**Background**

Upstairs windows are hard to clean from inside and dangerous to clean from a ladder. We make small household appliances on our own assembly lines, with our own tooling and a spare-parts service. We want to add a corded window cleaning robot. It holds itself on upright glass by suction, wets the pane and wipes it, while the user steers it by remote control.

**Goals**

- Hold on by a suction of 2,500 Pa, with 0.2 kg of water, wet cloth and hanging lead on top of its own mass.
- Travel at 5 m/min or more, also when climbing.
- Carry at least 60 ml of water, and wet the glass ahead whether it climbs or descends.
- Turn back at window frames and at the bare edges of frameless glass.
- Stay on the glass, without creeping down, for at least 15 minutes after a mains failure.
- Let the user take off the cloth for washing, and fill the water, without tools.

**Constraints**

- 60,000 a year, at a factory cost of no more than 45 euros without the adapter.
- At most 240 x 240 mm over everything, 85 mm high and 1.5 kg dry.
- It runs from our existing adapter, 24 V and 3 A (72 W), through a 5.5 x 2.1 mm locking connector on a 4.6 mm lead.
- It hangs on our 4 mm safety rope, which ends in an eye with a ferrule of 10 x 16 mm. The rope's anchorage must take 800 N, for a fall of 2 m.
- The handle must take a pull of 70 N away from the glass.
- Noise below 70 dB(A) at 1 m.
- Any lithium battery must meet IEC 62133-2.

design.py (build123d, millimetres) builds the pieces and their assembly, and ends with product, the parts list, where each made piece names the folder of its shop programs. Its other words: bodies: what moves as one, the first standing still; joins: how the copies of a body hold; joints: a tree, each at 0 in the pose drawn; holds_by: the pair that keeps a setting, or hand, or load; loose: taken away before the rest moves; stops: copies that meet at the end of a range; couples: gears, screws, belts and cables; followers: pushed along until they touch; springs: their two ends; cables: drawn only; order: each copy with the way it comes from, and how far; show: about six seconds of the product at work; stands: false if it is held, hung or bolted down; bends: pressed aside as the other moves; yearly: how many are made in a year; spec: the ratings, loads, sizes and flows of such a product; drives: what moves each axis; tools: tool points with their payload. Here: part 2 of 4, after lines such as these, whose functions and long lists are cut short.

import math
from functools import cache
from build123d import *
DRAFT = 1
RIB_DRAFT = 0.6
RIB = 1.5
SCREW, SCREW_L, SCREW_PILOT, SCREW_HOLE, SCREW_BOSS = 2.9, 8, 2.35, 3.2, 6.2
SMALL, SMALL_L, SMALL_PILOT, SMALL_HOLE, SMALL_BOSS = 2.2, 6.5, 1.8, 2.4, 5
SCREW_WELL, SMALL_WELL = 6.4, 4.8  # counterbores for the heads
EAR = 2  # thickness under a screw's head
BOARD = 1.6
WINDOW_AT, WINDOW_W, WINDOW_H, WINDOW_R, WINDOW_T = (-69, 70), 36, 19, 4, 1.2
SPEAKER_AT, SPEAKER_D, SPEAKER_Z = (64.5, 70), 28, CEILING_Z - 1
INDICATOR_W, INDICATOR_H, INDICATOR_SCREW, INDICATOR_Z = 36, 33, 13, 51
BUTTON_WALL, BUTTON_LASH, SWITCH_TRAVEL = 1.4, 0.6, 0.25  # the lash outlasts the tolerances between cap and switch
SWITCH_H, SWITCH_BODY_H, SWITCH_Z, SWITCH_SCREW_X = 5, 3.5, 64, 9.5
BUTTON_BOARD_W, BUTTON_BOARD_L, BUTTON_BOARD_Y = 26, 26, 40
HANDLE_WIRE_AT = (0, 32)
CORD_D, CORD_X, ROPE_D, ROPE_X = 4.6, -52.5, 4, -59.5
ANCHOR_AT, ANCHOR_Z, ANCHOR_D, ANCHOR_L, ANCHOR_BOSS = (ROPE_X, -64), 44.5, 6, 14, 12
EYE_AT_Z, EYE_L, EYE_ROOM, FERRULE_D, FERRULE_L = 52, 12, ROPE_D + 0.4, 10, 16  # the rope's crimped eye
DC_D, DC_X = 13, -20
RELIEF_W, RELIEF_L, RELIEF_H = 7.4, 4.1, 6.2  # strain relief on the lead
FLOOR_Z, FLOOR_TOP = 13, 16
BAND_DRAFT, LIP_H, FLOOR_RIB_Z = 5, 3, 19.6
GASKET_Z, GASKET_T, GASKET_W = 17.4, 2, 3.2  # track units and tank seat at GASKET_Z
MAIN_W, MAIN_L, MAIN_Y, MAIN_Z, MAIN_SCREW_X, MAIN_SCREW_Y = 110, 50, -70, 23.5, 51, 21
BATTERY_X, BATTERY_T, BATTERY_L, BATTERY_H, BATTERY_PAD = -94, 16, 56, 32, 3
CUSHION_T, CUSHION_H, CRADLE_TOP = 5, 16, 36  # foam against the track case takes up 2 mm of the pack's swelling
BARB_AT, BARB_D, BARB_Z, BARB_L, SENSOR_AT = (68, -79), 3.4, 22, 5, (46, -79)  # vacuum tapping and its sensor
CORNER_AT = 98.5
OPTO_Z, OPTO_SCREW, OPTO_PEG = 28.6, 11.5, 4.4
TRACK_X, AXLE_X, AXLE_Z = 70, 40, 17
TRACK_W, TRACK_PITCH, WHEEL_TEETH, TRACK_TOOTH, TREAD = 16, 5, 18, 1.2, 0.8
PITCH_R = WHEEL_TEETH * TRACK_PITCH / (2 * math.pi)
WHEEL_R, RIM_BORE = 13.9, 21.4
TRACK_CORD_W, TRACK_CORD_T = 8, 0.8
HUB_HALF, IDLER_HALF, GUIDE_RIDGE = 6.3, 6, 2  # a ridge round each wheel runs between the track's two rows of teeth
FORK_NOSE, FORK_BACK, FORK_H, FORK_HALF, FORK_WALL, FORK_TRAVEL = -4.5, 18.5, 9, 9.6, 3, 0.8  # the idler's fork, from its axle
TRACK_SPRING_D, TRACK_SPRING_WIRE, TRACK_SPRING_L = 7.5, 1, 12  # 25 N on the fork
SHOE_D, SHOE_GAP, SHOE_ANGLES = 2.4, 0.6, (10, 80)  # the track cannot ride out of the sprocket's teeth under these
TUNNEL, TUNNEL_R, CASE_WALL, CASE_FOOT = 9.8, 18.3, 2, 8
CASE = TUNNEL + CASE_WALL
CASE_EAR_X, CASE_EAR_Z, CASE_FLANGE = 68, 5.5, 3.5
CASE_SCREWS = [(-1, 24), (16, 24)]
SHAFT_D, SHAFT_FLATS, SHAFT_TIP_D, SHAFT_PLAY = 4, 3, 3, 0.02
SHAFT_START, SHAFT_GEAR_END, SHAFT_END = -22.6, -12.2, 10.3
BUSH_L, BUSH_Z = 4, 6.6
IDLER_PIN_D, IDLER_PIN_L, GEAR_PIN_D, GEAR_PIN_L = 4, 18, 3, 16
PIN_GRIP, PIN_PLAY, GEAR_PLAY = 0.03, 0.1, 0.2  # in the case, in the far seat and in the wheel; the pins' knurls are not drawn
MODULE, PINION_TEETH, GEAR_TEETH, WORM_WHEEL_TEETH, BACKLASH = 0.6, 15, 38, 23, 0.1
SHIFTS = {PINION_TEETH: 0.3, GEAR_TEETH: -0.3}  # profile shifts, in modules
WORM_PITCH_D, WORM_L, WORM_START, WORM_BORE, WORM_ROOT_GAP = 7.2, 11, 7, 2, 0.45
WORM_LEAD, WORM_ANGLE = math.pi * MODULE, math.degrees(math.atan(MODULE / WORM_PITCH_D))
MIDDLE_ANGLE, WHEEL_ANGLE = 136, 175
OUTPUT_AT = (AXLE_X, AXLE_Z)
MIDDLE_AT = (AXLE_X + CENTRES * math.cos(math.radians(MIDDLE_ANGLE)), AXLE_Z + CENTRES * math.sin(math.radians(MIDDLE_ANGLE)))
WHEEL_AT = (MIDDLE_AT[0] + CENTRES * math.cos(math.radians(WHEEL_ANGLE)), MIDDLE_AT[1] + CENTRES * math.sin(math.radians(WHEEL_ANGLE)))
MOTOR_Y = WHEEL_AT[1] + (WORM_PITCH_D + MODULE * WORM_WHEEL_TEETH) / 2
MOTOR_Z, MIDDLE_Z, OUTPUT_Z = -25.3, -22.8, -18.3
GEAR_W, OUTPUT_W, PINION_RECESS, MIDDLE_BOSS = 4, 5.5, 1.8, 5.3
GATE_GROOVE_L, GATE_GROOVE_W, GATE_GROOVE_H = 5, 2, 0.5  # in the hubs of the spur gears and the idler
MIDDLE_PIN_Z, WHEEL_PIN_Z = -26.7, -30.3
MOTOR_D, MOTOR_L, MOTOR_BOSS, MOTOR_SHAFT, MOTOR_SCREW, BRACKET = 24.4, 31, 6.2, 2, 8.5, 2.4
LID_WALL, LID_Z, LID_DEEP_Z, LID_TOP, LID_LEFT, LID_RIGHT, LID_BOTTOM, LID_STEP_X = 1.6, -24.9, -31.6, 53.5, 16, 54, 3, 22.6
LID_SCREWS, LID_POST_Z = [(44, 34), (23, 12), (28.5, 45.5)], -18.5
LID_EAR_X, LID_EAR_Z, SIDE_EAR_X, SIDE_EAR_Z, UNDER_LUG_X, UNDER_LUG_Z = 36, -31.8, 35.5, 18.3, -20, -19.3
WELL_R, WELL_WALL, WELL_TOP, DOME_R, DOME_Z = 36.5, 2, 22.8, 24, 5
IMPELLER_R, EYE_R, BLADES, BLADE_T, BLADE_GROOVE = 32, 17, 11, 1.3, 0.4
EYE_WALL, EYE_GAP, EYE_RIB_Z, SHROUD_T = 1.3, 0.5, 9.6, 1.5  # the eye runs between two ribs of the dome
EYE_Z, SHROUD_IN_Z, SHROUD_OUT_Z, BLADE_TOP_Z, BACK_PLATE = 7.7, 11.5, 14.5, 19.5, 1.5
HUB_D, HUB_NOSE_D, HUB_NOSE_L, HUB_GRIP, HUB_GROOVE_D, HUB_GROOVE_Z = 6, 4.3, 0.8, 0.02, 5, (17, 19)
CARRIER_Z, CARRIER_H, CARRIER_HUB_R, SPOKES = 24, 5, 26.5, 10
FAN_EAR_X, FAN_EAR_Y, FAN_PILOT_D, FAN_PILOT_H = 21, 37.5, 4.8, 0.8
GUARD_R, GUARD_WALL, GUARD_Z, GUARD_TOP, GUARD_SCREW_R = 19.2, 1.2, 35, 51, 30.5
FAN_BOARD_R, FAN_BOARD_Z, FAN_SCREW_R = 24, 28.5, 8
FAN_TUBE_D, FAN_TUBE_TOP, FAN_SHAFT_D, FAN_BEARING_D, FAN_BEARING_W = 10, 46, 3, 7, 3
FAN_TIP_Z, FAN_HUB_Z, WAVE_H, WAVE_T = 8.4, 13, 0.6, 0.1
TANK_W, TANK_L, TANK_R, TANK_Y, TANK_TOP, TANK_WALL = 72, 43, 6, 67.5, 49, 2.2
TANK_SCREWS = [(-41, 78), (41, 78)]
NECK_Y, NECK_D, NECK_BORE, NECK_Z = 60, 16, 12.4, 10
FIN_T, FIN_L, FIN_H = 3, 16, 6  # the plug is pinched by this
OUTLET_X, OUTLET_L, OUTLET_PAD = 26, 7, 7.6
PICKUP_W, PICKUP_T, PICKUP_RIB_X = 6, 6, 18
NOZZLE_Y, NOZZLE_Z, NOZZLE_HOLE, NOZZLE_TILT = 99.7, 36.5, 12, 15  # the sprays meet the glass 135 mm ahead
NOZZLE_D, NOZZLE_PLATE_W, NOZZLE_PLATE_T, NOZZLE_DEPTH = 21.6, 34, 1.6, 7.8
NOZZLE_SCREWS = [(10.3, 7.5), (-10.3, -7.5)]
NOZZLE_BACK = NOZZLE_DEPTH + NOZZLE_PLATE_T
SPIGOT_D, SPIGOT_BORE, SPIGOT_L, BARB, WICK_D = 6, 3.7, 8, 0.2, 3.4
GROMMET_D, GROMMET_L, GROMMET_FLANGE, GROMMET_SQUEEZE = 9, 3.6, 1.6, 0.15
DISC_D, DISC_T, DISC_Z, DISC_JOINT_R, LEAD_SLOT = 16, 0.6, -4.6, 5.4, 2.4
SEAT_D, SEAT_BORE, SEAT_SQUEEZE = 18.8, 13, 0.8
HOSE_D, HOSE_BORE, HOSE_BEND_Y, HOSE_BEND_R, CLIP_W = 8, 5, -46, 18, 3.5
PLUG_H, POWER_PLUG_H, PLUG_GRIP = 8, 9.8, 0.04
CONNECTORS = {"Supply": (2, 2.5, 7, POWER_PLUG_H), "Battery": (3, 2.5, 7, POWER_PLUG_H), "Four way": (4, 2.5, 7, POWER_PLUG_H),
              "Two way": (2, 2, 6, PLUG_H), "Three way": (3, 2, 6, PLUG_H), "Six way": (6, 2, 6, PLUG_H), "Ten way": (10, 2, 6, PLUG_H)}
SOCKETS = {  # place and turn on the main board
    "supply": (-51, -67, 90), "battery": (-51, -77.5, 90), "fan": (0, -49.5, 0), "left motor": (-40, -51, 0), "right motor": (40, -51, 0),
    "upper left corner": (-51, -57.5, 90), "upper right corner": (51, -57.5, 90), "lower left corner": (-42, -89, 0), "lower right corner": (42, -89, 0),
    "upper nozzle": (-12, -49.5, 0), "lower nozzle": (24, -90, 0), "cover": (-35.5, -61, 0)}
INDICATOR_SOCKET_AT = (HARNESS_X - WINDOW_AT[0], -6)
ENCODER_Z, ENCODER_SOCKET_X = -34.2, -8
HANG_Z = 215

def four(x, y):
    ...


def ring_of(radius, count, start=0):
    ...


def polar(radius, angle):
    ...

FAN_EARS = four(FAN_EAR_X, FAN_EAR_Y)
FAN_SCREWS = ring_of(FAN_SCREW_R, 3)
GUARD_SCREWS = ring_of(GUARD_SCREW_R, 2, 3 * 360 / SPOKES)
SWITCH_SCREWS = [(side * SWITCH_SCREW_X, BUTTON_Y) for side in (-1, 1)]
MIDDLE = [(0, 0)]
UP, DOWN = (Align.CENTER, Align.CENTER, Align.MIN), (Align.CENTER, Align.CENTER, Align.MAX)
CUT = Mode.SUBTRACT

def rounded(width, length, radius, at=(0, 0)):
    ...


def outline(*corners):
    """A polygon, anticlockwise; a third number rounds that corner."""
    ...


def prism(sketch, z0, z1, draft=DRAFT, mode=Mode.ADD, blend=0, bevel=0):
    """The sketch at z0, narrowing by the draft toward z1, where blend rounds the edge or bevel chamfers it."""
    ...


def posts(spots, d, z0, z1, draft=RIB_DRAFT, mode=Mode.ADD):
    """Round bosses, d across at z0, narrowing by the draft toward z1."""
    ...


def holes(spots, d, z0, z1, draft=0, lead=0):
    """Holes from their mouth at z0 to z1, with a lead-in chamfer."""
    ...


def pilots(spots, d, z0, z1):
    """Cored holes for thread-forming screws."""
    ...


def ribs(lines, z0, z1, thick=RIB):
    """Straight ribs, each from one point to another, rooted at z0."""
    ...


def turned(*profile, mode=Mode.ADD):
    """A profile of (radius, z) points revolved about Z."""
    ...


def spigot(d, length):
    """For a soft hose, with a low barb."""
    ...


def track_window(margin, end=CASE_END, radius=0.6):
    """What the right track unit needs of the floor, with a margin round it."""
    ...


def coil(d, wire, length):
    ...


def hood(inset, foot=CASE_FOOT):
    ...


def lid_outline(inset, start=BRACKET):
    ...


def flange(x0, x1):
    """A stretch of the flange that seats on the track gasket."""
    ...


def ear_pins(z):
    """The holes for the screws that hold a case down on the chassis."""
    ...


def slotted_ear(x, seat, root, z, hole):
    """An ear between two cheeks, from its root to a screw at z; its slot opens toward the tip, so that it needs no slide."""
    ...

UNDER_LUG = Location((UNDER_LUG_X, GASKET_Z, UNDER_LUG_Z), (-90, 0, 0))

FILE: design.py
def motor_pins():
    """The holes for the motor's boss and screws."""
    with BuildPart() as pins:
        for y, d in ((0, MOTOR_BOSS + 0.1), (-MOTOR_SCREW, SCREW_HOLE), (MOTOR_SCREW, SCREW_HOLE)):
            with Locations(Location((-1, MOTOR_Y + y, MOTOR_Z), (0, 90, 0))):
                Cylinder(d / 2, BRACKET + 2, align=UP)
    return pins.part


def track_guides(side, shoe_end):
    """What stands on each wall of the tunnel: a slideway for the idler's fork, half the cradle of its spring, and the sprocket's shoes."""
    wall, length, middle = side * TUNNEL, FORK_BACK - FORK_NOSE + 2 * FORK_TRAVEL, ((FORK_BACK + FORK_NOSE) / 2 - AXLE_X, AXLE_Z)
    prism(rounded(length + 3.6, FORK_H + 3.8, 2, middle), wall, side * BUSH_Z, RIB_DRAFT)
    prism(rounded(length + 0.06, FORK_H + 0.26, 0, middle), side * BUSH_Z, wall, RIB_DRAFT, CUT)
    seat, half = FORK_BACK + TRACK_SPRING_L - AXLE_X, TRACK_SPRING_D / 2 + 0.2
    ribs([((seat + 0.9, AXLE_Z - half - RIB), (seat + 0.9, AXLE_Z + half + RIB))], wall, side * 0.1, 1.9)
    ribs([((seat - 3.5, y), (seat + 1, y)) for y in (AXLE_Z - half - 0.7, AXLE_Z + half + 0.7)], wall, side * 0.3, 1.4)
    ribs([((seat - 3.5, AXLE_Z), (seat + 4.5, AXLE_Z))], wall, side * half)
    posts([(AXLE_X + x, AXLE_Z + y) for x, y in [polar(AXLE_Z + SHOE_GAP + SHOE_D / 2, angle) for angle in SHOE_ANGLES]], SHOE_D, wall, shoe_end)


@cache
def make_inner_case():
    end = CASE_EAR_X + 4
    with BuildPart() as case:
        prism(hood(0), -CASE, 0, RIB_DRAFT)
        prism(lid_outline(0, 0), -CASE, -TUNNEL, RIB_DRAFT)
        prism(hood(CASE_WALL / 2 + 0.15, CASE_FOOT + 0.2), 0, 1.4, 3)  # tongue
        prism(flange(-end, end), -CASE, 0, RIB_DRAFT)
        prism(hood(CASE_WALL - 0.1, 0), 1.4, -TUNNEL, RIB_DRAFT, CUT)
        for x0, x1 in ((-end, 1), (LID_RIGHT + CASE_FLANGE + 0.2, end)):
            prism(flange(x0, x1), -CASE, -CASE - CASE_FLANGE, RIB_DRAFT)
        prism(rounded(SMALL_BOSS - 0.4, SMALL_L, 0, (UNDER_LUG_X, GASKET_Z + SMALL_L / 2)), -CASE, UNDER_LUG_Z - SMALL_BOSS / 2, RIB_DRAFT)
        with Locations(UNDER_LUG):
            pilots(MIDDLE, SMALL_PILOT, 0, SMALL_L - 1.2)
        # Motor bracket
        prism(rounded(BRACKET, LID_TOP - GASKET_Z, 0, (BRACKET / 2, (LID_TOP + GASKET_Z) / 2)), -CASE, LID_DEEP_Z, RIB_DRAFT)
        with Locations(Location((0, MOTOR_Y, MOTOR_Z), (0, 90, 0))):
            Box(12, 2 * MOTOR_SCREW + 7, 1, align=UP)
        add(motor_pins(), mode=CUT)
        add(ear_pins(-CASE_EAR_Z), mode=CUT)
        # Idler's fork, bush, gear pins and screw posts
        track_guides(-1, -0.1)
        posts([OUTPUT_AT], 2 * SHAFT_D + 3.8, -TUNNEL, -BUSH_Z)
        holes([OUTPUT_AT], 2 * SHAFT_D - 0.05, -CASE, -CASE + BUSH_L, lead=0.3)  # each bush is shut in between its shoulder and a hub
        holes([OUTPUT_AT], SHAFT_D + 1, -CASE + BUSH_L, -BUSH_Z)
        for at, boss, top, pin in ((MIDDLE_AT, MIDDLE_BOSS, OUTPUT_Z + OUTPUT_W - PINION_RECESS + 0.2, MIDDLE_PIN_Z), (WHEEL_AT, GEAR_PIN_D + 3.2, OUTPUT_Z + 0.1, WHEEL_PIN_Z)):
            posts([at], boss, -CASE, top)
            holes([at], GEAR_PIN_D - PIN_GRIP, top, pin + GEAR_PIN_L, lead=0.3)
        posts(LID_SCREWS, SMALL_BOSS, -CASE, LID_POST_Z)
        pilots(LID_SCREWS, SMALL_PILOT, LID_POST_Z, -CASE)
        posts(CASE_SCREWS, SMALL_BOSS, -TUNNEL, 0)
        pilots(CASE_SCREWS, SMALL_PILOT, 0, -TUNNEL + 1)
    return case.part


@cache
def make_outer_case():
    end = CASE_EAR_X + 4
    with BuildPart() as case:
        prism(hood(0.1), 0, CASE, RIB_DRAFT, blend=1.2)
        prism(flange(-end, end), 0, CASE + CASE_FLANGE, RIB_DRAFT)
        for x in (-SIDE_EAR_X, SIDE_EAR_X):
            prism(rounded(2 * SMALL_HOLE + 3.6, 1.2, 0, (x, GASKET_Z + EAR)), CASE - 1, CASE + CASE_FLANGE - 0.1, RIB_DRAFT)
            slotted_ear(x, FLOOR_RIB_Z, CASE - 1, SIDE_EAR_Z, SMALL_HOLE)
        prism(hood(CASE_WALL - 0.1, 0), 0, TUNNEL, RIB_DRAFT, CUT)
        prism(hood(CASE_WALL / 2, 0), 0, 1.6, 3, CUT)  # rebate for the tongue
        add(ear_pins(CASE_EAR_Z), mode=CUT)
        track_guides(1, 1.8)
        posts([OUTPUT_AT], 2 * SHAFT_TIP_D + 3.6, TUNNEL, BUSH_Z)
        holes([OUTPUT_AT], 2 * SHAFT_TIP_D - 0.05, BUSH_Z, BUSH_Z + BUSH_L, lead=0.3)
        posts(CASE_SCREWS, SMALL_WELL + 2.8, TUNNEL, 0)
        holes(CASE_SCREWS, SMALL_WELL, CASE, LID_WALL, RIB_DRAFT)
        holes(CASE_SCREWS, SMALL_HOLE, 0, LID_WALL)
    return case.part


def lid_form(inset):
    """The gear lid's outer body, or the same body that much further in: deep over the worm, shallow over the gears."""
    with BuildPart() as form:
        prism(lid_outline(inset, BRACKET - 3 * bool(inset)), -CASE, LID_DEEP_Z + inset, RIB_DRAFT)
        shallow = outline((0, 0), (2 * LID_RIGHT, 0), (2 * LID_RIGHT, 2 * LID_TOP), (LID_STEP_X - inset, 2 * LID_TOP), (LID_STEP_X - inset, GASKET_Z + 0.3 + inset), (0, GASKET_Z + 0.3 + inset))
        prism(shallow, LID_DEEP_Z - 1, LID_Z + inset, RIB_DRAFT, CUT)
    return form.part


@cache
def make_gear_lid():
    inside = LID_Z + LID_WALL
    with BuildPart() as lid:
        add(lid_form(0))
        prism(flange(LID_LEFT - CASE_FLANGE, LID_RIGHT + CASE_FLANGE), -CASE, LID_Z - CASE_FLANGE - 0.2, RIB_DRAFT)
        slotted_ear(LID_EAR_X, GASKET_Z, LID_Z + 0.5, LID_EAR_Z, SCREW_HOLE)
        add(lid_form(LID_WALL), mode=CUT)
        posts([OUTPUT_AT], 7, inside, SHAFT_START - 0.3)  # thrust pad
        posts([MIDDLE_AT], GEAR_PIN_D + 3.4, inside, MIDDLE_Z - 0.2)
        posts([MIDDLE_AT], GEAR_PIN_D + 3.4, LID_Z, MIDDLE_PIN_Z - 1.3)
        holes([MIDDLE_AT], GEAR_PIN_D + PIN_PLAY, MIDDLE_Z - 0.2, MIDDLE_PIN_Z - 0.1, lead=0.3)
        posts([WHEEL_AT], GEAR_PIN_D + 3.4, LID_DEEP_Z + LID_WALL, MOTOR_Z - GEAR_W / 2 - 0.2)
        holes([WHEEL_AT], GEAR_PIN_D + PIN_PLAY, MOTOR_Z - GEAR_W / 2 - 0.2, WHEEL_PIN_Z - 0.1, lead=0.3)
        posts(LID_SCREWS, SMALL_WELL + 2.6, inside, LID_POST_Z)
        holes(LID_SCREWS, SMALL_WELL, LID_Z, LID_POST_Z - LID_WALL, RIB_DRAFT)
        holes(LID_SCREWS, SMALL_HOLE, LID_POST_Z, LID_POST_Z - LID_WALL)
    return lid.part


def other_hand(piece):
    with BuildPart() as mirrored:
        add(piece)
        mirror(about=Plane.XY, mode=Mode.REPLACE)
    return mirrored.part


@cache
def make_left_inner_case():
    return other_hand(make_inner_case())


@cache
def make_left_outer_case():
    return other_hand(make_outer_case())


@cache
def make_left_gear_lid():
    return other_hand(make_gear_lid())


@cache
def make_track_gasket():
    with BuildPart() as gasket:
        with Locations((-TRACK_X, 0)):
            prism(track_window(0.4 + GASKET_W, radius=2), 0, GASKET_T, 0)
            prism(track_window(0.4), 0, GASKET_T, 0, CUT)
    return gasket.part


def gear_outline(teeth):
    """Involute teeth of 20 degrees, one of them on +x."""
    pitch, shift = MODULE * teeth / 2, MODULE * SHIFTS.get(teeth, 0)
    base, tip, root = pitch * math.cos(math.radians(20)), pitch + MODULE + shift, pitch - 1.25 * MODULE + shift
    half = 90 / teeth + math.degrees((shift * math.tan(math.radians(20)) - BACKLASH / 4) / pitch)
    start = max(base, root)

    def roll(radius):
        angle = math.acos(min(base / radius, 1))
        return math.degrees(math.tan(angle) - angle)

    def flank(radius, middle, side):
        return polar(radius, middle + side * (half + roll(pitch) - roll(radius)))

    edges = []
    for middle in (k * 360 / teeth for k in range(teeth)):
        for side in (-1, 1):
            if root < base:
                edges.append(Edge.make_line(flank(root, middle, side), flank(base, middle, side)))
            edges.append(Edge.make_three_point_arc(*[flank(radius, middle, side) for radius in (start, (2 * start + tip) / 3, tip)]))
        edges.append(Edge.make_line(flank(tip, middle, -1), flank(tip, middle, 1)))
        edges.append(Edge.make_line(flank(root, middle, 1), flank(root, middle + 360 / teeth, -1)))
    face = Face(Wire(edges))
    return face if face.normal_at().Z > 0 else -face


def d_bore():
    """Fits the 4 mm double-D shaft, 3 across its flats."""
    with BuildSketch() as sketch:
        Circle(SHAFT_D / 2)
        Rectangle(SHAFT_FLATS + SHAFT_PLAY, 2 * SHAFT_D, mode=Mode.INTERSECT)
    return sketch.sketch


def web(inner, outer, z0, z1):
    """A ring-shaped pocket that thins a wheel between hub and rim."""
    way = math.tan(math.radians(3)) * abs(z1 - z0)
    turned((inner, z0), (outer, z0), (outer - way, z1), (inner + way, z1), mode=CUT)


def gate_groove(z):
    """A groove across a hub's lower end, which keeps the gate's vestige below the thrust face."""
    prism(rounded(GATE_GROOVE_L, GATE_GROOVE_W, 0, (GATE_GROOVE_L / 2, 0)), z, z + GATE_GROOVE_H, mode=CUT)


@cache
def make_output_gear():
    with BuildPart() as gear:
        extrude(gear_outline(GEAR_TEETH), OUTPUT_W)
        web(3.7, 8.7, 0, 1.6)
        web(3.7, 8.7, OUTPUT_W, OUTPUT_W - 1.6)
        posts(MIDDLE, 7.3, 0, SHAFT_START - OUTPUT_Z)
        posts(MIDDLE, 7.3, OUTPUT_W, SHAFT_GEAR_END - OUTPUT_Z)
        prism(d_bore(), SHAFT_START - OUTPUT_Z, SHAFT_GEAR_END - OUTPUT_Z, 0, CUT)
        posts(MIDDLE, SHAFT_D + 0.6, SHAFT_GEAR_END - OUTPUT_Z, SHAFT_GEAR_END - OUTPUT_Z - 0.9, 45, CUT)
        gate_groove(SHAFT_START - OUTPUT_Z)
    return gear.part


@cache
def make_middle_gear():
    top = OUTPUT_Z + OUTPUT_W - MIDDLE_Z
    with BuildPart() as gear:
        extrude(gear_outline(GEAR_TEETH), GEAR_W)
        extrude(gear_outline(PINION_TEETH), top)
        web(3.6, 8.7, 0, 1.8)
        holes(MIDDLE, MIDDLE_BOSS + 0.4, top, top - PINION_RECESS, DRAFT)  # room for the pin's boss
        holes(MIDDLE, GEAR_PIN_D + GEAR_PLAY, top - PINION_RECESS, 0, lead=0.3)
        gate_groove(0)
    return gear.part


@cache
def make_worm_wheel(hobbed=True):
    """The wheel's teeth slant with the worm's thread, and are hobbed into the moulding."""
    twist = math.degrees(GEAR_W * math.tan(math.radians(WORM_ANGLE)) / (MODULE * WORM_WHEEL_TEETH / 2))
    top = OUTPUT_Z - 0.1 - MOTOR_Z
    with BuildPart() as wheel:
        if hobbed:
            start = Pos(0, 0, -GEAR_W / 2) * Rot(0, 0, -twist / 2) * gear_outline(WORM_WHEEL_TEETH)
            add(Solid.extrude_linear_with_rotation(start, (0, 0, 0), (0, 0, GEAR_W), twist))
        else:
            Cylinder(MODULE * (WORM_WHEEL_TEETH / 2 + 1), GEAR_W)
        prism(gear_outline(PINION_TEETH), GEAR_W / 2, top, 0)
        web(3.3, 4.7, -GEAR_W / 2, 0)
        holes(MIDDLE, GEAR_PIN_D + GEAR_PLAY, top, -GEAR_W / 2, lead=0.3)
    return wheel.part

@cache
def make_worm():
    """One start, right-handed; its groove faces +x at z = 0."""
    tip, root = WORM_PITCH_D / 2 + MODULE, WORM_PITCH_D / 2 - 1.25 * MODULE
    wide = WORM_ROOT_GAP / 2 + (tip + 0.1 - root) * math.tan(math.radians(20))
    with BuildPart() as groove:
        with BuildLine():
            Helix(WORM_LEAD, WORM_LEAD, WORM_PITCH_D / 2)
        with BuildSketch(Plane.XZ):
            Polygon((root, -WORM_ROOT_GAP / 2), (tip + 0.1, -wide), (tip + 0.1, wide), (root, WORM_ROOT_GAP / 2), align=None)
        sweep(is_frenet=True)
    with BuildPart() as worm:
        Cylinder(tip, WORM_L, rotation=(0, 0, 90), align=UP)
        for turn in range(-1, math.ceil(WORM_L / WORM_LEAD) + 1):
            add(groove.part.moved(Pos(0, 0, turn * WORM_LEAD)), mode=CUT)
        holes(MIDDLE, WORM_BORE, 0, WORM_L, lead=0.3)
    return worm.part


@cache
def make_drive_shaft():
    r, tip = (SHAFT_D - SHAFT_PLAY) / 2, (SHAFT_TIP_D - SHAFT_PLAY) / 2
    with BuildPart() as shaft:
        turned((0, SHAFT_START), (r - 0.3, SHAFT_START), (r, SHAFT_START + 0.3), (r, HUB_HALF - 0.2), (r - 0.3, HUB_HALF + 0.1), (tip, HUB_HALF + 0.1),
               (tip, SHAFT_END - 0.3), (tip - 0.3, SHAFT_END), (0, SHAFT_END))
        for z0, z1 in ((SHAFT_START, SHAFT_GEAR_END), (-HUB_HALF, SHAFT_END)):
            with PolarLocations(0, 2):
                prism(rounded(2, SHAFT_D, 0, (SHAFT_FLATS / 2 + 1, 0)), z0, z1, 0, CUT)
    return shaft.part


def toothed_wheel(half, hub):
    """Rim, web and hub that sprocket and idler share. The gaps run in from both faces, and leave the guide ridge."""
    deep, lean = WHEEL_R - TRACK_TOOTH - 0.15, (half - 0.5) * math.tan(math.radians(RIB_DRAFT))
    with BuildPart() as wheel:
        turned((0, 0), (WHEEL_R, 0), (WHEEL_R - lean, half - 0.5), (WHEEL_R - lean - 0.5, half), (0, half))
        with PolarLocations(0, WHEEL_TEETH, 90):
            prism(outline((deep - 0.1, -1.1), (WHEEL_R + 1, -1.95), (WHEEL_R + 1, 1.95), (deep - 0.1, 1.1)), half, GUIDE_RIDGE / 2, RIB_DRAFT, CUT)
        holes(MIDDLE, RIM_BORE, half, 1, DRAFT)
        posts(MIDDLE, 8.4, 1, hub)
        mirror(about=Plane.XY)
    return wheel.part


@cache
def make_sprocket():
    with BuildPart() as sprocket:
        add(toothed_wheel(TRACK_W / 2, HUB_HALF))
        prism(d_bore(), -HUB_HALF, HUB_HALF, 0, CUT)
        posts(MIDDLE, SHAFT_D + 0.6, -HUB_HALF, -HUB_HALF + 0.9, 45, CUT)
    return sprocket.part


@cache
def make_idler():
    hub = FORK_HALF - FORK_WALL - 0.2
    with BuildPart() as idler:
        add(toothed_wheel(IDLER_HALF, hub))
        holes(MIDDLE, IDLER_PIN_D + GEAR_PLAY, hub, -hub, lead=0.3)
        gate_groove(-hub)
    return idler.part


FORK_AXLE = Rot(90, 0, 0)


@cache
def make_idler_fork():
    """Its z points away from the glass, and the idler's pin lies along y."""
    with BuildSketch() as plan:
        add(rounded(FORK_BACK - FORK_NOSE, 2 * FORK_HALF, 0.6, ((FORK_BACK + FORK_NOSE) / 2, 0)))
        add(rounded(2 * (FORK_BACK - FORK_WALL), 2 * (FORK_HALF - FORK_WALL), 1), mode=CUT)
    with BuildPart() as fork:
        for side in (-1, 1):
            prism(plan.sketch, 0, side * FORK_H / 2, RIB_DRAFT)
        with Locations(Location((FORK_BACK - 1, 0, 0), (0, 90, 0))):  # seats the spring
            Cone(TRACK_SPRING_D / 2 - TRACK_SPRING_WIRE - 0.1, TRACK_SPRING_D / 2 - TRACK_SPRING_WIRE - 0.5, 3.5, align=UP)
        with Locations(FORK_AXLE):
            holes(MIDDLE, IDLER_PIN_D - PIN_GRIP, -FORK_HALF, FORK_HALF, lead=0.3)
    return fork.part


@cache
def make_track_spring():
    return coil(TRACK_SPRING_D, TRACK_SPRING_WIRE, TRACK_SPRING_L)


def track_places():
    """A place on the pitch line for each tooth of the track, with +y outward."""
    run, turn = round(2 * AXLE_X / TRACK_PITCH), WHEEL_TEETH // 2
    upper = [Pos(AXLE_X - k * TRACK_PITCH, PITCH_R) for k in range(run)]
    upper += [Pos(-AXLE_X, 0) * Rot(0, 0, k * 180 / turn) * Pos(0, PITCH_R) for k in range(turn)]
    return upper + [Rot(0, 0, 180) * place for place in upper]


@cache
def make_track_cord():
    """Lies on the pitch line, and keeps the track from stretching off its teeth."""
    with BuildPart() as cord:
        with BuildSketch(Plane.XY.offset(-TRACK_CORD_W / 2)):
            SlotCenterToCenter(2 * AXLE_X, 2 * (WHEEL_R + TRACK_CORD_T))
            SlotCenterToCenter(2 * AXLE_X, 2 * WHEEL_R, mode=CUT)
        extrude(amount=TRACK_CORD_W)
    return cord.part


@cache
def make_track():
    land = WHEEL_R - PITCH_R
    with BuildPart() as track:
        with BuildSketch(Plane.XY.offset(-TRACK_W / 2)):
            SlotCenterToCenter(2 * AXLE_X, 2 * AXLE_Z)
            SlotCenterToCenter(2 * AXLE_X, 2 * WHEEL_R, mode=CUT)
            with Locations(*track_places()):
                Polygon((-0.85, land - TRACK_TOOTH), (0.85, land - TRACK_TOOTH), (1.25, land - 0.5), (1.25, land + 0.2), (-1.25, land + 0.2), (-1.25, land - 0.5), align=None)
                with Locations((0, AXLE_Z - PITCH_R)):
                    Polygon((-0.6, -TREAD), (0.6, -TREAD), (0.9, 0.2), (-0.9, 0.2), align=None, mode=CUT)
        extrude(amount=TRACK_W)
        with BuildSketch():  # room for the wheels' guide ridges
            SlotCenterToCenter(2 * AXLE_X, 2 * WHEEL_R)
        extrude(amount=GUIDE_RIDGE / 2 + 0.2, both=True, mode=CUT)
        add(make_track_cord(), mode=CUT)
    return track.part


# Fan

def shroud_z(radius):
    return SHROUD_IN_Z + (SHROUD_OUT_Z - SHROUD_IN_Z) * (radius - EYE_R) / (IMPELLER_R - EYE_R)


def blades(thick, sink):
    """Swept back against the turn, to leave at 47 degrees; their edges lie that far under the shroud's face."""
    with BuildSketch() as blade:
        with BuildLine():
            arc = ThreePointArc(polar(EYE_R + 1.5, 0), polar(25, -28), polar(IMPELLER_R - 0.8, -41), mode=Mode.PRIVATE)
        SlotArc(arc, thick)
    with BuildPart() as wheel:
        with PolarLocations(0, BLADES):
            prism(blade.sketch, BLADE_TOP_Z, SHROUD_IN_Z - sink, RIB_DRAFT)
        turned((0, 0), (IMPELLER_R + 1, 0), (IMPELLER_R + 1, shroud_z(IMPELLER_R + 1) - sink), (EYE_R, SHROUD_IN_Z - sink), (0, SHROUD_IN_Z - sink), mode=CUT)
    return wheel.part


@cache
def make_impeller_hub():
    """Knurled and moulded in; it is pressed on the shaft, and carries the nut's clamp to the bearing."""
    r, low, high, shoulder = HUB_D / 2, *HUB_GROOVE_Z, CARRIER_Z - HUB_NOSE_L
    with BuildPart() as hub:
        turned((0, FAN_HUB_Z), (r, FAN_HUB_Z), (r, low), (HUB_GROOVE_D / 2, low), (HUB_GROOVE_D / 2, high), (r, high), (r, shoulder),
               (HUB_NOSE_D / 2, shoulder), (HUB_NOSE_D / 2, CARRIER_Z), (0, CARRIER_Z))
        holes(MIDDLE, FAN_SHAFT_D - HUB_GRIP, CARRIER_Z, FAN_HUB_Z, lead=0.2)
    return hub.part


@cache
def make_impeller():
    """The finished fan unit is balanced to G6.3 by trimming the land on the back plate."""
    top, boss = BLADE_TOP_Z + BACK_PLATE, HUB_D / 2 + 1.4
    with BuildPart() as impeller:
        add(blades(BLADE_T, BLADE_GROOVE))
        turned((HUB_GROOVE_D / 2, FAN_HUB_Z + 1.5), (boss - 0.1, FAN_HUB_Z + 1.5), (boss, BLADE_TOP_Z - 1.2), (boss + 1.2, BLADE_TOP_Z), (IMPELLER_R, BLADE_TOP_Z),
               (IMPELLER_R, top), (IMPELLER_R - 0.5, top), (IMPELLER_R - 0.6, top + 1), (IMPELLER_R - 1.9, top + 1), (IMPELLER_R - 2, top),
               (boss, top), (boss - 0.1, top + 1.5), (HUB_GROOVE_D / 2, top + 1.5))
        add(make_impeller_hub(), mode=CUT)
    return impeller.part


@cache
def make_impeller_shroud():
    """A groove for each blade centres it for welding."""
    with BuildPart() as shroud:
        turned((EYE_R - 0.05, EYE_Z), (EYE_R + EYE_WALL - 0.05, EYE_Z), (EYE_R + EYE_WALL, shroud_z(EYE_R + EYE_WALL) - SHROUD_T), (IMPELLER_R, SHROUD_OUT_Z - SHROUD_T),
               (IMPELLER_R, SHROUD_OUT_Z), (EYE_R, SHROUD_IN_Z))
        add(blades(BLADE_T + 0.06, BLADE_GROOVE), mode=CUT)
    return shroud.part


@cache
def make_fan_carrier():
    top, floor = CARRIER_Z + CARRIER_H, CARRIER_Z + EAR
    with BuildPart() as carrier:
        turned((WELL_R - WELL_WALL, CARRIER_Z), (WELL_R, CARRIER_Z), (WELL_R - 0.1, top), (WELL_R - WELL_WALL + 0.1, top))
        turned((0, CARRIER_Z), (CARRIER_HUB_R, CARRIER_Z), (CARRIER_HUB_R - 0.1, top), (CARRIER_HUB_R - 1.7, top), (CARRIER_HUB_R - 1.8, floor), (0, floor))
        ribs(zip(ring_of(CARRIER_HUB_R - 1, SPOKES), ring_of(WELL_R - 1, SPOKES)), CARRIER_Z, top - 0.5, 1.6)
        with BuildSketch(Plane.XY.offset(CARRIER_Z)):
            for x, y in FAN_EARS:
                SlotCenterPoint((0.9 * x, 0.9 * y), (x, y), 7.4)
            Circle(WELL_R - 1, mode=CUT)
        extrude(amount=EAR + FAN_PILOT_H)
        holes(FAN_EARS, SCREW_HOLE, floor + FAN_PILOT_H, CARRIER_Z)
        holes(FAN_EARS, FAN_PILOT_D + 0.1, CARRIER_Z, CARRIER_Z + FAN_PILOT_H)
        posts(GUARD_SCREWS, SMALL_BOSS, CARRIER_Z, GUARD_Z)
        pilots(GUARD_SCREWS, SMALL_PILOT, GUARD_Z, floor)
        posts(FAN_SCREWS, 5.6, floor, FAN_BOARD_Z, 2)
        holes(FAN_SCREWS, 2.9, FAN_BOARD_Z, CARRIER_Z, DRAFT)
        holes(MIDDLE, FAN_TUBE_D + 0.1, floor, CARRIER_Z)
    return carrier.part


@cache
def make_rotor_guard():
    """Keeps the leads off the motor's bell; the cooling air enters under its rim and leaves by the holes."""
    with BuildPart() as guard:
        with BuildSketch(Plane.XY.offset(GUARD_Z)):
            SlotCenterPoint((0, 0), GUARD_SCREWS[0], 6.4)
        extrude(amount=EAR)
        posts(MIDDLE, 2 * GUARD_R, GUARD_Z, GUARD_TOP)
        holes(MIDDLE, 2 * (GUARD_R - GUARD_WALL), GUARD_Z, GUARD_TOP - GUARD_WALL, RIB_DRAFT)
        holes(ring_of(12.5, 10), 4, GUARD_TOP, GUARD_TOP - GUARD_WALL)
        holes(GUARD_SCREWS, SMALL_HOLE, GUARD_Z + EAR, GUARD_Z)
    return guard.part


@cache
def make_fan_ring():
    with BuildPart() as ring:
        turned((WELL_R - WELL_WALL, 0), (WELL_R - 0.75, 0), (WELL_R - 0.75, -3.5), (WELL_R + 1.3, -3.5), (WELL_R + 1.3, 0.9), (WELL_R - 0.3, 0.9),
               (WELL_R - 0.6, 1.5), (WELL_R - 1.4, 1.5), (WELL_R - 1.7, 0.9), (WELL_R - WELL_WALL, 0.9))  # a narrow bead spares the carrier's ears
    return ring.part


# Water

def tank_form(inset):
    with BuildPart() as form:
        prism(rounded(TANK_W - 2 * inset, TANK_L - 2 * inset, TANK_R - inset, (0, TANK_Y)), GASKET_Z + EAR, TANK_TOP - inset, blend=3.5 - inset)
    return form.part


TANK_OUTLET = Location((OUTLET_X, TANK_Y - TANK_L / 2 + 1, NOZZLE_Z), (90, 0, 0))
TANK_PORT = Location((0, NOZZLE_Y - NOZZLE_BACK - GROMMET_FLANGE, NOZZLE_Z), (90, 0, 0))
DISC = Location((0, 0, DISC_Z), (NOZZLE_TILT, 0, 0))  # in a nozzle, whose y points away from the glass
PICKUP_RIBS = [((x, TANK_Y - PICKUP_W / 2), (x, TANK_Y + PICKUP_W / 2)) for x in (-PICKUP_RIB_X, PICKUP_RIB_X)]


@cache
def make_tank():
    with BuildPart() as tank:
        add(tank_form(0))
        add(tank_form(TANK_WALL), mode=CUT)
        ribs(PICKUP_RIBS, TANK_TOP - TANK_WALL, NOZZLE_Z + PICKUP_T / 2)
        holes([(0, TANK_Y)], 2, TANK_TOP, TANK_TOP - TANK_WALL)  # breather
        wall = TANK_Y - TANK_L / 2  # a pad with reversed draft lets the mould part through the outlet's barb
        extrude(Plane.YZ.offset(OUTLET_X) * outline((wall, GASKET_Z + EAR), (wall + 1, GASKET_Z + EAR), (wall + 1, NOZZLE_Z), (wall - 0.3, NOZZLE_Z)), OUTLET_PAD / 2, both=True)
        with Locations(TANK_OUTLET):
            add(spigot(SPIGOT_D, OUTLET_L + 1))
            holes(MIDDLE, SPIGOT_BORE, OUTLET_L + 1, -2, lead=0.2)
        with Locations(TANK_PORT):
            holes(MIDDLE, GROMMET_D, -0.2, TANK_WALL + 1, lead=0.5)
    return tank.part


@cache
def make_pickup():
    """An H of felt that reaches all four corners of the tank, and feeds both wicks whichever side is down."""
    x, y, half = TANK_W / 2 - TANK_WALL - 0.3, TANK_L / 2 - TANK_WALL - 0.3, PICKUP_W / 2
    leg = [(x - PICKUP_W, -half, 1), (x - PICKUP_W, -y, 1), (x, -y, 3.5), (x, y, 3.5), (x - PICKUP_W, y, 1), (x - PICKUP_W, half, 1)]
    with BuildPart() as pickup:
        extrude(outline(*leg, *[(-a, -b, radius) for a, b, radius in leg]), PICKUP_T)
    return pickup.part


@cache
def make_tank_base():
    top = GASKET_Z + EAR
    with BuildPart() as base:
        prism(rounded(TANK_W, TANK_L, TANK_R, (0, TANK_Y)), GASKET_Z, top, 0)
        prism(rounded(math.dist(*TANK_SCREWS) + 8, 8, 3.9, (0, TANK_SCREWS[0][1])), GASKET_Z, top, 0)
        for inset, mode in ((TANK_WALL + 0.1, Mode.ADD), (TANK_WALL + 1.3, CUT)):  # a tongue locates the tank for welding
            prism(rounded(TANK_W - 2 * inset, TANK_L - 2 * inset, TANK_R - inset, (0, TANK_Y)), top, top + 1.5, 0 if mode == CUT else 3, mode)
        ribs(PICKUP_RIBS, top, NOZZLE_Z - PICKUP_T / 2)
        posts([(0, NECK_Y)], NECK_D, GASKET_Z, NECK_Z)
        holes([(0, NECK_Y)], NECK_BORE, NECK_Z, top, RIB_DRAFT, 0.4)
        holes(TANK_SCREWS, SCREW_HOLE, top, GASKET_Z)
    return base.part


@cache
def make_tank_gasket():
    with BuildPart() as gasket:
        posts(MIDDLE, NECK_D + 9, 0, GASKET_T, 0)
        holes(MIDDLE, NECK_D + 0.4, 0, GASKET_T)
    return gasket.part


@cache
def make_tank_plug():
    r = NECK_BORE / 2 + 0.2
    with BuildPart() as plug:
        turned((0, -2), (NECK_D / 2 + 1, -2), (NECK_D / 2 + 1, 0), (r, 0), (r, 4), (r - 0.6, 5.5), (r - 1.7, 5.5), (r - 1.8, 0), (0, 0))
        prism(rounded(FIN_T, FIN_L, 1), -2, -2 - FIN_H, blend=0.6)
    return plug.part


@cache
def make_nozzle_body():
    with BuildPart() as body:
        prism(outline((-NOZZLE_PLATE_W / 2, FLOOR_TOP - NOZZLE_Z, 1), (NOZZLE_PLATE_W / 2, FLOOR_TOP - NOZZLE_Z, 1),
                      (NOZZLE_PLATE_W / 2, NOZZLE_D / 2 + 0.2, 1), (-NOZZLE_PLATE_W / 2, NOZZLE_D / 2 + 0.2, 1)), -NOZZLE_PLATE_T, 0, 0)
        posts(MIDDLE, NOZZLE_D, -NOZZLE_PLATE_T, -NOZZLE_BACK)
        posts(NOZZLE_SCREWS, SMALL_BOSS, -NOZZLE_PLATE_T, -SMALL_L - 0.5)
        pilots(NOZZLE_SCREWS, SMALL_PILOT, 0, -SMALL_L + 0.5)
        holes(MIDDLE, SEAT_D + 0.2, 0, -NOZZLE_DEPTH, RIB_DRAFT, 0.3)
        prism(rounded(4, LEAD_SLOT + 0.2, 0, (NOZZLE_D / 2 - 0.5, 0)), 0, DISC_Z + DISC_T, 3, CUT)  # the disc's leads leave here
        with Locations(Location((0, 0, -NOZZLE_BACK), (180, 0, 0))):
            add(spigot(SPIGOT_D, SPIGOT_L))
        holes(MIDDLE, SPIGOT_BORE, -NOZZLE_BACK - SPIGOT_L, -NOZZLE_DEPTH, DRAFT, 0.2)  # its narrow end holds the wick
    return body.part


@cache
def make_nozzle_seat():
    """Holds the disc's rim softly on both faces, tilted toward the glass."""
    with BuildPart() as seat:
        turned((SEAT_BORE / 2, -NOZZLE_DEPTH), (SEAT_D / 2, -NOZZLE_DEPTH), (SEAT_D / 2, 0), (SEAT_BORE / 2, 0))
        with Locations(DISC):
            Cylinder(DISC_D / 2, DISC_T, align=UP, mode=CUT)
        prism(rounded(SEAT_D / 2, LEAD_SLOT, 0, (SEAT_D / 2, 0)), 0, DISC_Z + DISC_T, 0, CUT)  # for the leads, on the dry side; they clock the seat
    return seat.part


@cache
def make_nozzle_ring():
    """Screwed on, so that a clogged disc can be changed; it bears on the seat only."""
    with BuildPart() as ring:
        with BuildSketch():
            Circle(NOZZLE_D / 2)
            SlotCenterPoint((0, 0), NOZZLE_SCREWS[0], SMALL_BOSS + 0.6)
        extrude(amount=NOZZLE_PLATE_T)
        posts(MIDDLE, SEAT_D - 0.1, 0, -SEAT_SQUEEZE, 5)
        posts(MIDDLE, SEAT_BORE + 3, NOZZLE_PLATE_T, NOZZLE_PLATE_T + 1.7, 3)
        holes(MIDDLE, SEAT_BORE + 0.4, NOZZLE_PLATE_T + 1.7, -SEAT_SQUEEZE, 3)
        holes(NOZZLE_SCREWS, SMALL_HOLE, NOZZLE_PLATE_T, 0)
    return ring.part


@cache
def make_nozzle_grommet():
    """Seals the upper nozzle's spigot in the tank's wall."""
    outer, inner = GROMMET_D / 2 + GROMMET_SQUEEZE, SPIGOT_D / 2 - GROMMET_SQUEEZE
    with BuildPart() as grommet:
        turned((inner + 0.4, -GROMMET_FLANGE), (outer + 2, -GROMMET_FLANGE), (outer + 2, 0), (outer, 0), (outer, GROMMET_L - 0.6), (outer - 0.5, GROMMET_L),
               (inner, GROMMET_L), (inner, 0.4 - GROMMET_FLANGE))
    return grommet.part


# Boards

def bare_board(sketch, screws, d):
    with BuildPart() as board:
        extrude(sketch, BOARD)
        holes(screws, d, 0, BOARD)
    return board.part


@cache
def make_main_board():
    return bare_board(rounded(MAIN_W, MAIN_L, 3), four(MAIN_SCREW_X, MAIN_SCREW_Y), SMALL_HOLE)


@cache
def make_indicator_board():
    return bare_board(rounded(INDICATOR_W, INDICATOR_H, 3), [(0, -INDICATOR_SCREW), (0, INDICATOR_SCREW)], SMALL_HOLE)


@cache
def make_button_board():
    return bare_board(rounded(BUTTON_BOARD_W, BUTTON_BOARD_L, 2), [(x, y - BUTTON_BOARD_Y) for x, y in SWITCH_SCREWS], SMALL_HOLE)


@cache
def make_fan_board():
    with BuildPart() as board:
        Cylinder(FAN_BOARD_R, BOARD, align=UP)
        holes(MIDDLE, FAN_TUBE_D + 0.4, 0, BOARD)
        holes(FAN_SCREWS, 2.7, 0, BOARD)
    return board.part


# Bought parts

def pan_screw(d, length, head_d, head_h, point):
    with BuildPart() as screw:
        turned((0, -length), (0.1 * d if point else 0.39 * d, -length), (d / 2, (0.8 if point else 0.12) * d - length), (d / 2, 0), (head_d / 2, 0),
               (head_d / 2, 0.5 * head_h), (0.32 * head_d, head_h), (0, head_h))
        for turn in (0, 90):  # cross recess
            with Locations((0, 0, head_h)):
                Box(0.5 * head_d, 0.11 * head_d, 0.6 * head_h, rotation=(0, 0, turn), align=DOWN, mode=CUT)
    return screw.part


def make_screw():
    return pan_screw(SCREW, SCREW_L, 5.5, 2.4, True)


def make_small_screw():
    return pan_screw(SMALL, SMALL_L, 4.2, 1.8, True)


def make_motor_screw():
    return pan_screw(3, 6, 5.6, 2.4, False)


def make_stator_screw():
    return pan_screw(2.5, 10, 5, 2.1, False)


def make_stop_screw():
    with BuildPart() as screw:
        add(make_screw())
        Cylinder(4.5, 0.8, align=UP)
    return screw.part


def dowel(d, length):
    with BuildPart() as pin:
        Cylinder(d / 2, length, align=UP)
        chamfer(pin.edges().filter_by(GeomType.CIRCLE), 0.1 * d)
    return pin.part


def make_gear_pin():
    return dowel(GEAR_PIN_D, GEAR_PIN_L)


def make_idler_pin():
    return dowel(IDLER_PIN_D, IDLER_PIN_L)


def make_anchor_pin():
    return dowel(ANCHOR_D, ANCHOR_L)


def ring(outside, bore, length, edge=0):
    with BuildPart() as part:
        Cylinder(outside / 2, length, align=UP)
        Cylinder(bore / 2, length, align=UP, mode=CUT)
        if edge:
            chamfer(part.edges().filter_by(GeomType.CIRCLE), edge)
    return part.part


def make_inner_bush():
    return ring(2 * SHAFT_D, SHAFT_D + 0.01, BUSH_L, 0.2)


def make_outer_bush():
    return ring(2 * SHAFT_TIP_D, SHAFT_TIP_D + 0.01, BUSH_L, 0.2)


def make_bearing_inner_ring():
    return ring(4.3, FAN_SHAFT_D, FAN_BEARING_W)


def make_bearing_outer_ring():
    return ring(FAN_BEARING_D, 4.4, FAN_BEARING_W, 0.15)


def make_track_motor():
    with BuildPart() as motor:
        Cylinder(MOTOR_D / 2, MOTOR_L - 3, align=DOWN)
        fillet(motor.faces().sort_by(Axis.Z)[-1].edges(), 0.9)
        posts(MIDDLE, MOTOR_D - 1, 3 - MOTOR_L, -MOTOR_L, 0)  # brush cap
        posts(MIDDLE, MOTOR_BOSS, 0, 1.7, 0)
        posts([(0, -9), (0, 9)], 2, -MOTOR_L, ENCODER_Z + BOARD, 0)  # terminals
        holes(MIDDLE, MOTOR_SHAFT + 0.04, 1.7, -MOTOR_L)
        holes([(-MOTOR_SCREW, 0), (MOTOR_SCREW, 0)], 3, 0, -4.5)
    return motor.part


def make_track_motor_shaft():
    with BuildPart() as shaft:
        posts(MIDDLE, MOTOR_SHAFT, ENCODER_Z - 4, WORM_START + WORM_L, 0)
        posts(MIDDLE, MOTOR_SHAFT + 0.04, WORM_START, WORM_START + WORM_L - 1, 0)  # knurl
        chamfer(shaft.edges().sort_by(Axis.Z)[-1], 0.2)
    return shaft.part


def make_encoder_board():
    with BuildPart() as board:
        posts(MIDDLE, MOTOR_D, ENCODER_Z, ENCODER_Z + BOARD, 0)
        holes(MIDDLE, 5, ENCODER_Z, ENCODER_Z + BOARD)
        for angle in (-45, 45):  # two Hall sensors, a quarter turn apart
            with Locations(Location((*polar(6.8, angle), ENCODER_Z), (0, 0, angle))):
                Box(1.5, 4, 4, align=DOWN)
    return board.part


def make_encoder_magnet():
    with BuildPart() as magnet:
        posts(MIDDLE, 10.4, ENCODER_Z - 4, ENCODER_Z - 1, 0)
        holes(MIDDLE, MOTOR_SHAFT, ENCODER_Z - 4, ENCODER_Z - 1)
    return magnet.part


def make_fan_stator():
    base = FAN_BOARD_Z + BOARD
    with BuildPart() as stator:
        posts(MIDDLE, FAN_TUBE_D, CARRIER_Z, FAN_TUBE_TOP, 0)
        posts(MIDDLE, 22, base, base + 4.4, 0)
        with Locations((0, 0, 41)):
            Cylinder(7.5, 9)
            with PolarLocations(10.2, 9):  # wound teeth
                Box(6.6, 4.6, 9)
        holes(MIDDLE, FAN_BEARING_D - 1.4, CARRIER_Z, FAN_TUBE_TOP)
        holes(MIDDLE, FAN_BEARING_D + 0.02, CARRIER_Z, CARRIER_Z + FAN_BEARING_W, lead=0.3)  # the lower bearing is bonded against its shoulder
        holes(MIDDLE, FAN_BEARING_D + 0.01, FAN_TUBE_TOP, FAN_TUBE_TOP - FAN_BEARING_W - WAVE_H, lead=0.3)  # the upper one slides, on a wave washer
        holes(FAN_SCREWS, 2.5, base, base + 4.4)
    return stator.part


def make_fan_rotor():
    r, top = FAN_SHAFT_D / 2, FAN_TUBE_TOP + 2.6
    with BuildPart() as rotor:
        turned((0, FAN_TIP_Z), (r - 0.3, FAN_TIP_Z), (r, FAN_TIP_Z + 0.3), (r, FAN_TUBE_TOP), (2.1, FAN_TUBE_TOP), (2.1, top - 1.2), (15.5, top - 1.2), (15.5, 45.5), (14, 45.5), (14, 36.5), (15.5, 36.5),
               (15.5, 35.6), (16.7, 35.6), (16.7, top - 0.8), (15.9, top), (3.5, top), (3.5, top + 0.8), (0, top + 0.8))
        holes(ring_of(9.5, 4), 4, top, top - 1.2)
    return rotor.part


def make_wave_washer():
    wave = (WAVE_H - WAVE_T) / 2
    rims = [Edge.make_spline([(*polar(radius, angle), wave + wave * math.cos(math.radians(3 * angle))) for angle in range(0, 360, 10)], periodic=True)
            for radius in (FAN_BEARING_D / 2 - 0.9, FAN_BEARING_D / 2 - 0.1)]
    with BuildPart() as washer:
        extrude(Face.make_surface_from_curves(*rims), amount=WAVE_T, dir=(0, 0, 1))
    return washer.part


def make_bearing_spacer():
    return ring(4, FAN_SHAFT_D + 0.1, FAN_TUBE_TOP - CARRIER_Z - 2 * FAN_BEARING_W)


def make_fan_nut():
    with BuildPart() as nut:
        with BuildSketch():
            RegularPolygon(2.75, 6, major_radius=False)
        extrude(amount=2.4)
        posts(MIDDLE, 5.2, 2.4, 4, 14)
        holes(MIDDLE, FAN_SHAFT_D, 0, 4)
    return nut.part


def make_optical_switch():
    """The probe's flag stands at the origin, in the slot; the mounting ear lies toward -x."""
    with BuildPart() as switch:
        prism(rounded(9, 10, 0, (-2.5, 0)), 0, 6, 0)
        prism(rounded(10, 6, 2.9, (-OPTO_SCREW + 2, 0)), 0, EAR, 0)
        prism(rounded(6, 4, 0, (0.5, 0)), 0, 6, 0, CUT)
        holes([(-OPTO_SCREW, 0)], SMALL_HOLE, 0, EAR)
        holes([(-OPTO_PEG, 0)], 1.7, 0, 1.6)
    return switch.part


def make_tactile_switch():
    with BuildPart() as switch:
        Box(6, 6, SWITCH_BODY_H, align=UP)
        with Locations(*four(3.7, 2.25)):
            Box(1.6, 0.7, 0.3, align=UP)
        holes(MIDDLE, 3.7, SWITCH_BODY_H, 2.7 - SWITCH_TRAVEL)
    return switch.part


def make_tactile_switch_plunger():
    with BuildPart() as plunger:
        posts(MIDDLE, 3.5, 2.7, SWITCH_H, 0)
    return plunger.part


def make_pressure_sensor():
    with BuildPart() as sensor:
        Box(7, 7, 3.4, align=UP)
        with GridLocations(8, 2.54, 2, 3):
            Box(1.6, 0.6, 0.3, align=UP)
        posts(MIDDLE, 3.2, 3.4, 9.4, 0)
        holes(MIDDLE, 1.2, 9.4, 2)
    return sensor.part


def make_speaker():
    r = SPEAKER_D / 2
    with BuildPart() as speaker:
        turned((0, -5), (6.7, -5), (6.7, -3.1), (11.4, -3.1), (11.7, -1.1), (r, -1.1), (r, 0), (r - 2, 0), (r - 2, -0.4), (9.3, -0.4), (4.9, -1.8), (0, -0.6))
        prism(rounded(5, 3.6, 0, (0, -9)), -3.1, -3.9, 0)  # terminals
    return speaker.part


def make_battery():
    with BuildPart() as battery:
        Box(BATTERY_T, BATTERY_L, BATTERY_H, align=UP)
        fillet(battery.edges(), 2)
    return battery.part


@cache
def make_battery_pad():
    with BuildPart() as pad:
        prism(rounded(BATTERY_T - 4, BATTERY_L - 16, 2), 0, BATTERY_PAD, 0)
    return pad.part


@cache
def make_battery_cushion():
    with BuildPart() as cushion:
        prism(rounded(CUSHION_H, BATTERY_L - 6, 2), 0, CUSHION_T, 0)
    return cushion.part


def make_spray_disc():
    with BuildPart() as disc:
        turned((0, 0), (DISC_D / 2, 0), (DISC_D / 2, DISC_T), (3.9, DISC_T), (3.9, 0.2), (0, 0.2))
        posts([(DISC_JOINT_R, 0)], 2, DISC_T, DISC_T + 0.9, 25)  # solder joint
    return disc.part


def make_breather():
    with BuildPart() as valve:
        Cylinder(4, 1.2, align=UP)
    return valve.part


def hose_path(start_y, end_y):
    """From the tank's outlet, past the fan, and in an S to the lower nozzle."""
    run = 2 * math.sqrt(HOSE_BEND_R ** 2 - (HOSE_BEND_R - OUTLET_X / 2) ** 2)
    first, last = Vector(OUTLET_X, HOSE_BEND_Y, NOZZLE_Z), Vector(0, HOSE_BEND_Y - run, NOZZLE_Z)
    with BuildLine() as path:
        Line((OUTLET_X, start_y, NOZZLE_Z), first)
        TangentArc(first, (first + last) / 2, tangent=(0, -1, 0))
        TangentArc(last, (first + last) / 2, tangent=(0, 1, 0))
        Line(last, (0, end_y, NOZZLE_Z))
    return path.wire()


def along(path, d, bore=0):
    with BuildPart() as swept:
        with BuildSketch(Plane(path @ 0, z_dir=path % 0)):
            Circle(d / 2)
            if bore:
                Circle(bore / 2, mode=CUT)
        sweep(path=path)
    return swept.part


HOSE_ENDS = [(OUTLET_X, TANK_Y - TANK_L / 2 - 0.5), (0, NOZZLE_BACK + 0.5 - NOZZLE_Y)]


def make_water_hose():
    return along(hose_path(HOSE_ENDS[0][1], HOSE_ENDS[1][1]), HOSE_D, HOSE_BORE)


def make_hose_clip():
    with BuildPart() as clip:
        Cylinder(HOSE_D / 2 + 0.4, CLIP_W)
        with Locations((-2.4, HOSE_D / 2 + 1.2), (2.4, HOSE_D / 2 + 1.2)):  # ears for the pliers
            Box(0.5, 3.6, CLIP_W)
        Cylinder(HOSE_D / 2 - 0.1, CLIP_W, mode=CUT)
    return clip.part


def make_long_wick():
    return along(hose_path(TANK_Y - PICKUP_W / 2 + 0.3, -NOZZLE_Y - DISC_Z), WICK_D)


def make_short_wick():
    with BuildPart() as wick:
        posts(MIDDLE, WICK_D, DISC_Z, TANK_Y + PICKUP_W / 2 - 0.3 - NOZZLE_Y, 0)  # the pickup presses it on the disc
    return wick.part


def make_pressure_tube():
    crown, middle = MAIN_Z + 12, (BARB_AT[0] + SENSOR_AT[0]) / 2
    with BuildLine() as path:
        Line((*BARB_AT, BARB_Z), (*BARB_AT, crown))
        ThreePointArc((*BARB_AT, crown), (middle, BARB_AT[1], crown + BARB_AT[0] - middle), (*SENSOR_AT, crown))
        Line((*SENSOR_AT, crown), (*SENSOR_AT, MAIN_Z + BOARD + 4))
    return along(path.wire(), 4.5, 2.5)


def make_strain_relief():
    with BuildPart() as relief:
        Box(RELIEF_W, RELIEF_L, RELIEF_H)
        Cylinder(CORD_D / 2, RELIEF_L, rotation=(90, 0, 0), mode=CUT)
    return relief.part


def make_rope_eye():
    """Both legs of the rope lie side by side in the ferrule."""
    r = (ANCHOR_D + ROPE_D) / 2 + 0.1
    with BuildPart() as eye:
        Torus(r, ROPE_D / 2)
        for side in (-1, 1):
            add(along(Edge.make_line((side * (r - 0.6), -2.3), (side * ROPE_D / 2, -EYE_L - 1)), ROPE_D - 0.3))
        with Locations(Location((0, -EYE_L, 0), (90, 0, 0))):
            Cylinder(FERRULE_D / 2, FERRULE_L, align=UP)
    return eye.part


def make_dc_connector():
    """DC socket 5.5 x 2.1, with an M10 thread for the plug's locking nut."""
    with BuildPart() as connector:
        turned((0, 0), (3, 0), (4, 9), (DC_D / 2, 11), (DC_D / 2, 30), (5, 30), (5, 36.5), (4.5, 37), (2.85, 37), (2.85, 27.5), (1, 27.5), (1, 35), (0, 35.5))
    return connector.part

def socket(kind):
    ways, pitch, high, _ = CONNECTORS[kind]
    length, width = pitch * (ways + 1), 2.25 * pitch
    with BuildPart() as body:
        Box(length, width, high, align=UP)
        prism(rounded(length - 1, width - 1, 0), high, 1.6, 0, CUT)
        prism(rounded(pitch * (ways - 1), 1, 0, (0, width / 2)), high, 2.6, 0, CUT)  # keyway
    return body.part


def plug(kind):
    ways, pitch, _, high = CONNECTORS[kind]
    length, width = pitch * (ways + 1), 2.25 * pitch
    with BuildPart() as body:
        prism(rounded(length - 1 + PLUG_GRIP, width - 1 + PLUG_GRIP, 0), 1.6, high, 0)
        prism(rounded(length, width - 1, 0), high - 1, high, 0)
        prism(rounded(pitch * (ways - 1) - 0.2, 1, 0, (0, width / 2 - 0.5)), 2.8, high, 0)  # key
    return body.part


def make_supply_socket():
    return socket("Supply")


def make_supply_plug():
    return plug("Supply")


def make_battery_socket():
    return socket("Battery")


def make_battery_plug():
    return plug("Battery")


def make_two_way_socket():
    return socket("Two way")


def make_two_way_plug():
    return plug("Two way")


def make_three_way_socket():
    return socket("Three way")


def make_three_way_plug():
    return plug("Three way")


def make_four_way_socket():
    return socket("Four way")


def make_four_way_plug():
    return plug("Four way")


def make_six_way_socket():
    return socket("Six way")


def make_six_way_plug():
    return plug("Six way")


def make_ten_way_socket():
    return socket("Ten way")


def make_ten_way_plug():
    return plug("Ten way")


# Places, in the robot's frame

ROBOT = Pos(0, 0, HANG_Z) * Rot(90, 0, 0)
OVER = Rot(180, 0, 0)
SIDES = (1, -1)  # right, left


def meshed(driver_phase, toward):
    """The turn of a pinion that meshes with a gear, lying that way from it."""
    return toward + 180 + 180 / PINION_TEETH + (toward - driver_phase) * GEAR_TEETH / PINION_TEETH


MIDDLE_PHASE = meshed(0, MIDDLE_ANGLE)
WHEEL_PHASE = meshed(MIDDLE_PHASE, WHEEL_ANGLE)
WORM_PHASE = -360 * (WHEEL_AT[0] - MODULE * WORM_WHEEL_TEETH / 2 * math.radians(WHEEL_PHASE - 90) - WORM_START) / WORM_LEAD


def unit(side):
    return ROBOT * Location(Plane.YZ.offset(side * TRACK_X))


def in_unit(side, spot, z, turn=0):
    """A piece in a track unit, its +z outward."""
    return unit(side) * Pos(*spot, side * z) * Rot(0, 0, turn) * (Location() if side > 0 else OVER)


def motor(side):
    return ROBOT * Location(Plane((side * (TRACK_X + MOTOR_Z), 0, MOTOR_Y), x_dir=(0, 0, -1), z_dir=(0, 1, 0)))


def corner(k, z=0, turn=0):
    return ROBOT * Rot(0, 0, 90 * k) * Pos(CORNER_AT, CORNER_AT, z) * Rot(0, 0, turn)


def nozzle(k):
    return ROBOT * Rot(0, 0, 180 * k) * Location(Plane((0, NOZZLE_Y, NOZZLE_Z), x_dir=(-1, 0, 0), z_dir=(0, 1, 0)))


def above(spots, z):
    return [ROBOT * Pos(x, y, z) for x, y in spots]


def below(spots, z):
    return [ROBOT * Pos(x, y, z) * OVER for x, y in spots]


def on_main(*names):
    return [ROBOT * Pos(*SOCKETS[name][:2], MAIN_Z + BOARD) * Rot(0, 0, SOCKETS[name][2]) for name in names]


INDICATOR_SOCKET = (WINDOW_AT[0] + INDICATOR_SOCKET_AT[0], WINDOW_AT[1] + INDICATOR_SOCKET_AT[1], INDICATOR_Z - BOARD - 2.25)
TWO_WAY = on_main("upper nozzle", "lower nozzle") + below([HANDLE_WIRE_AT], SWITCH_Z - BOARD)
THREE_WAY = on_main("upper right corner", "upper left corner", "lower left corner", "lower right corner")
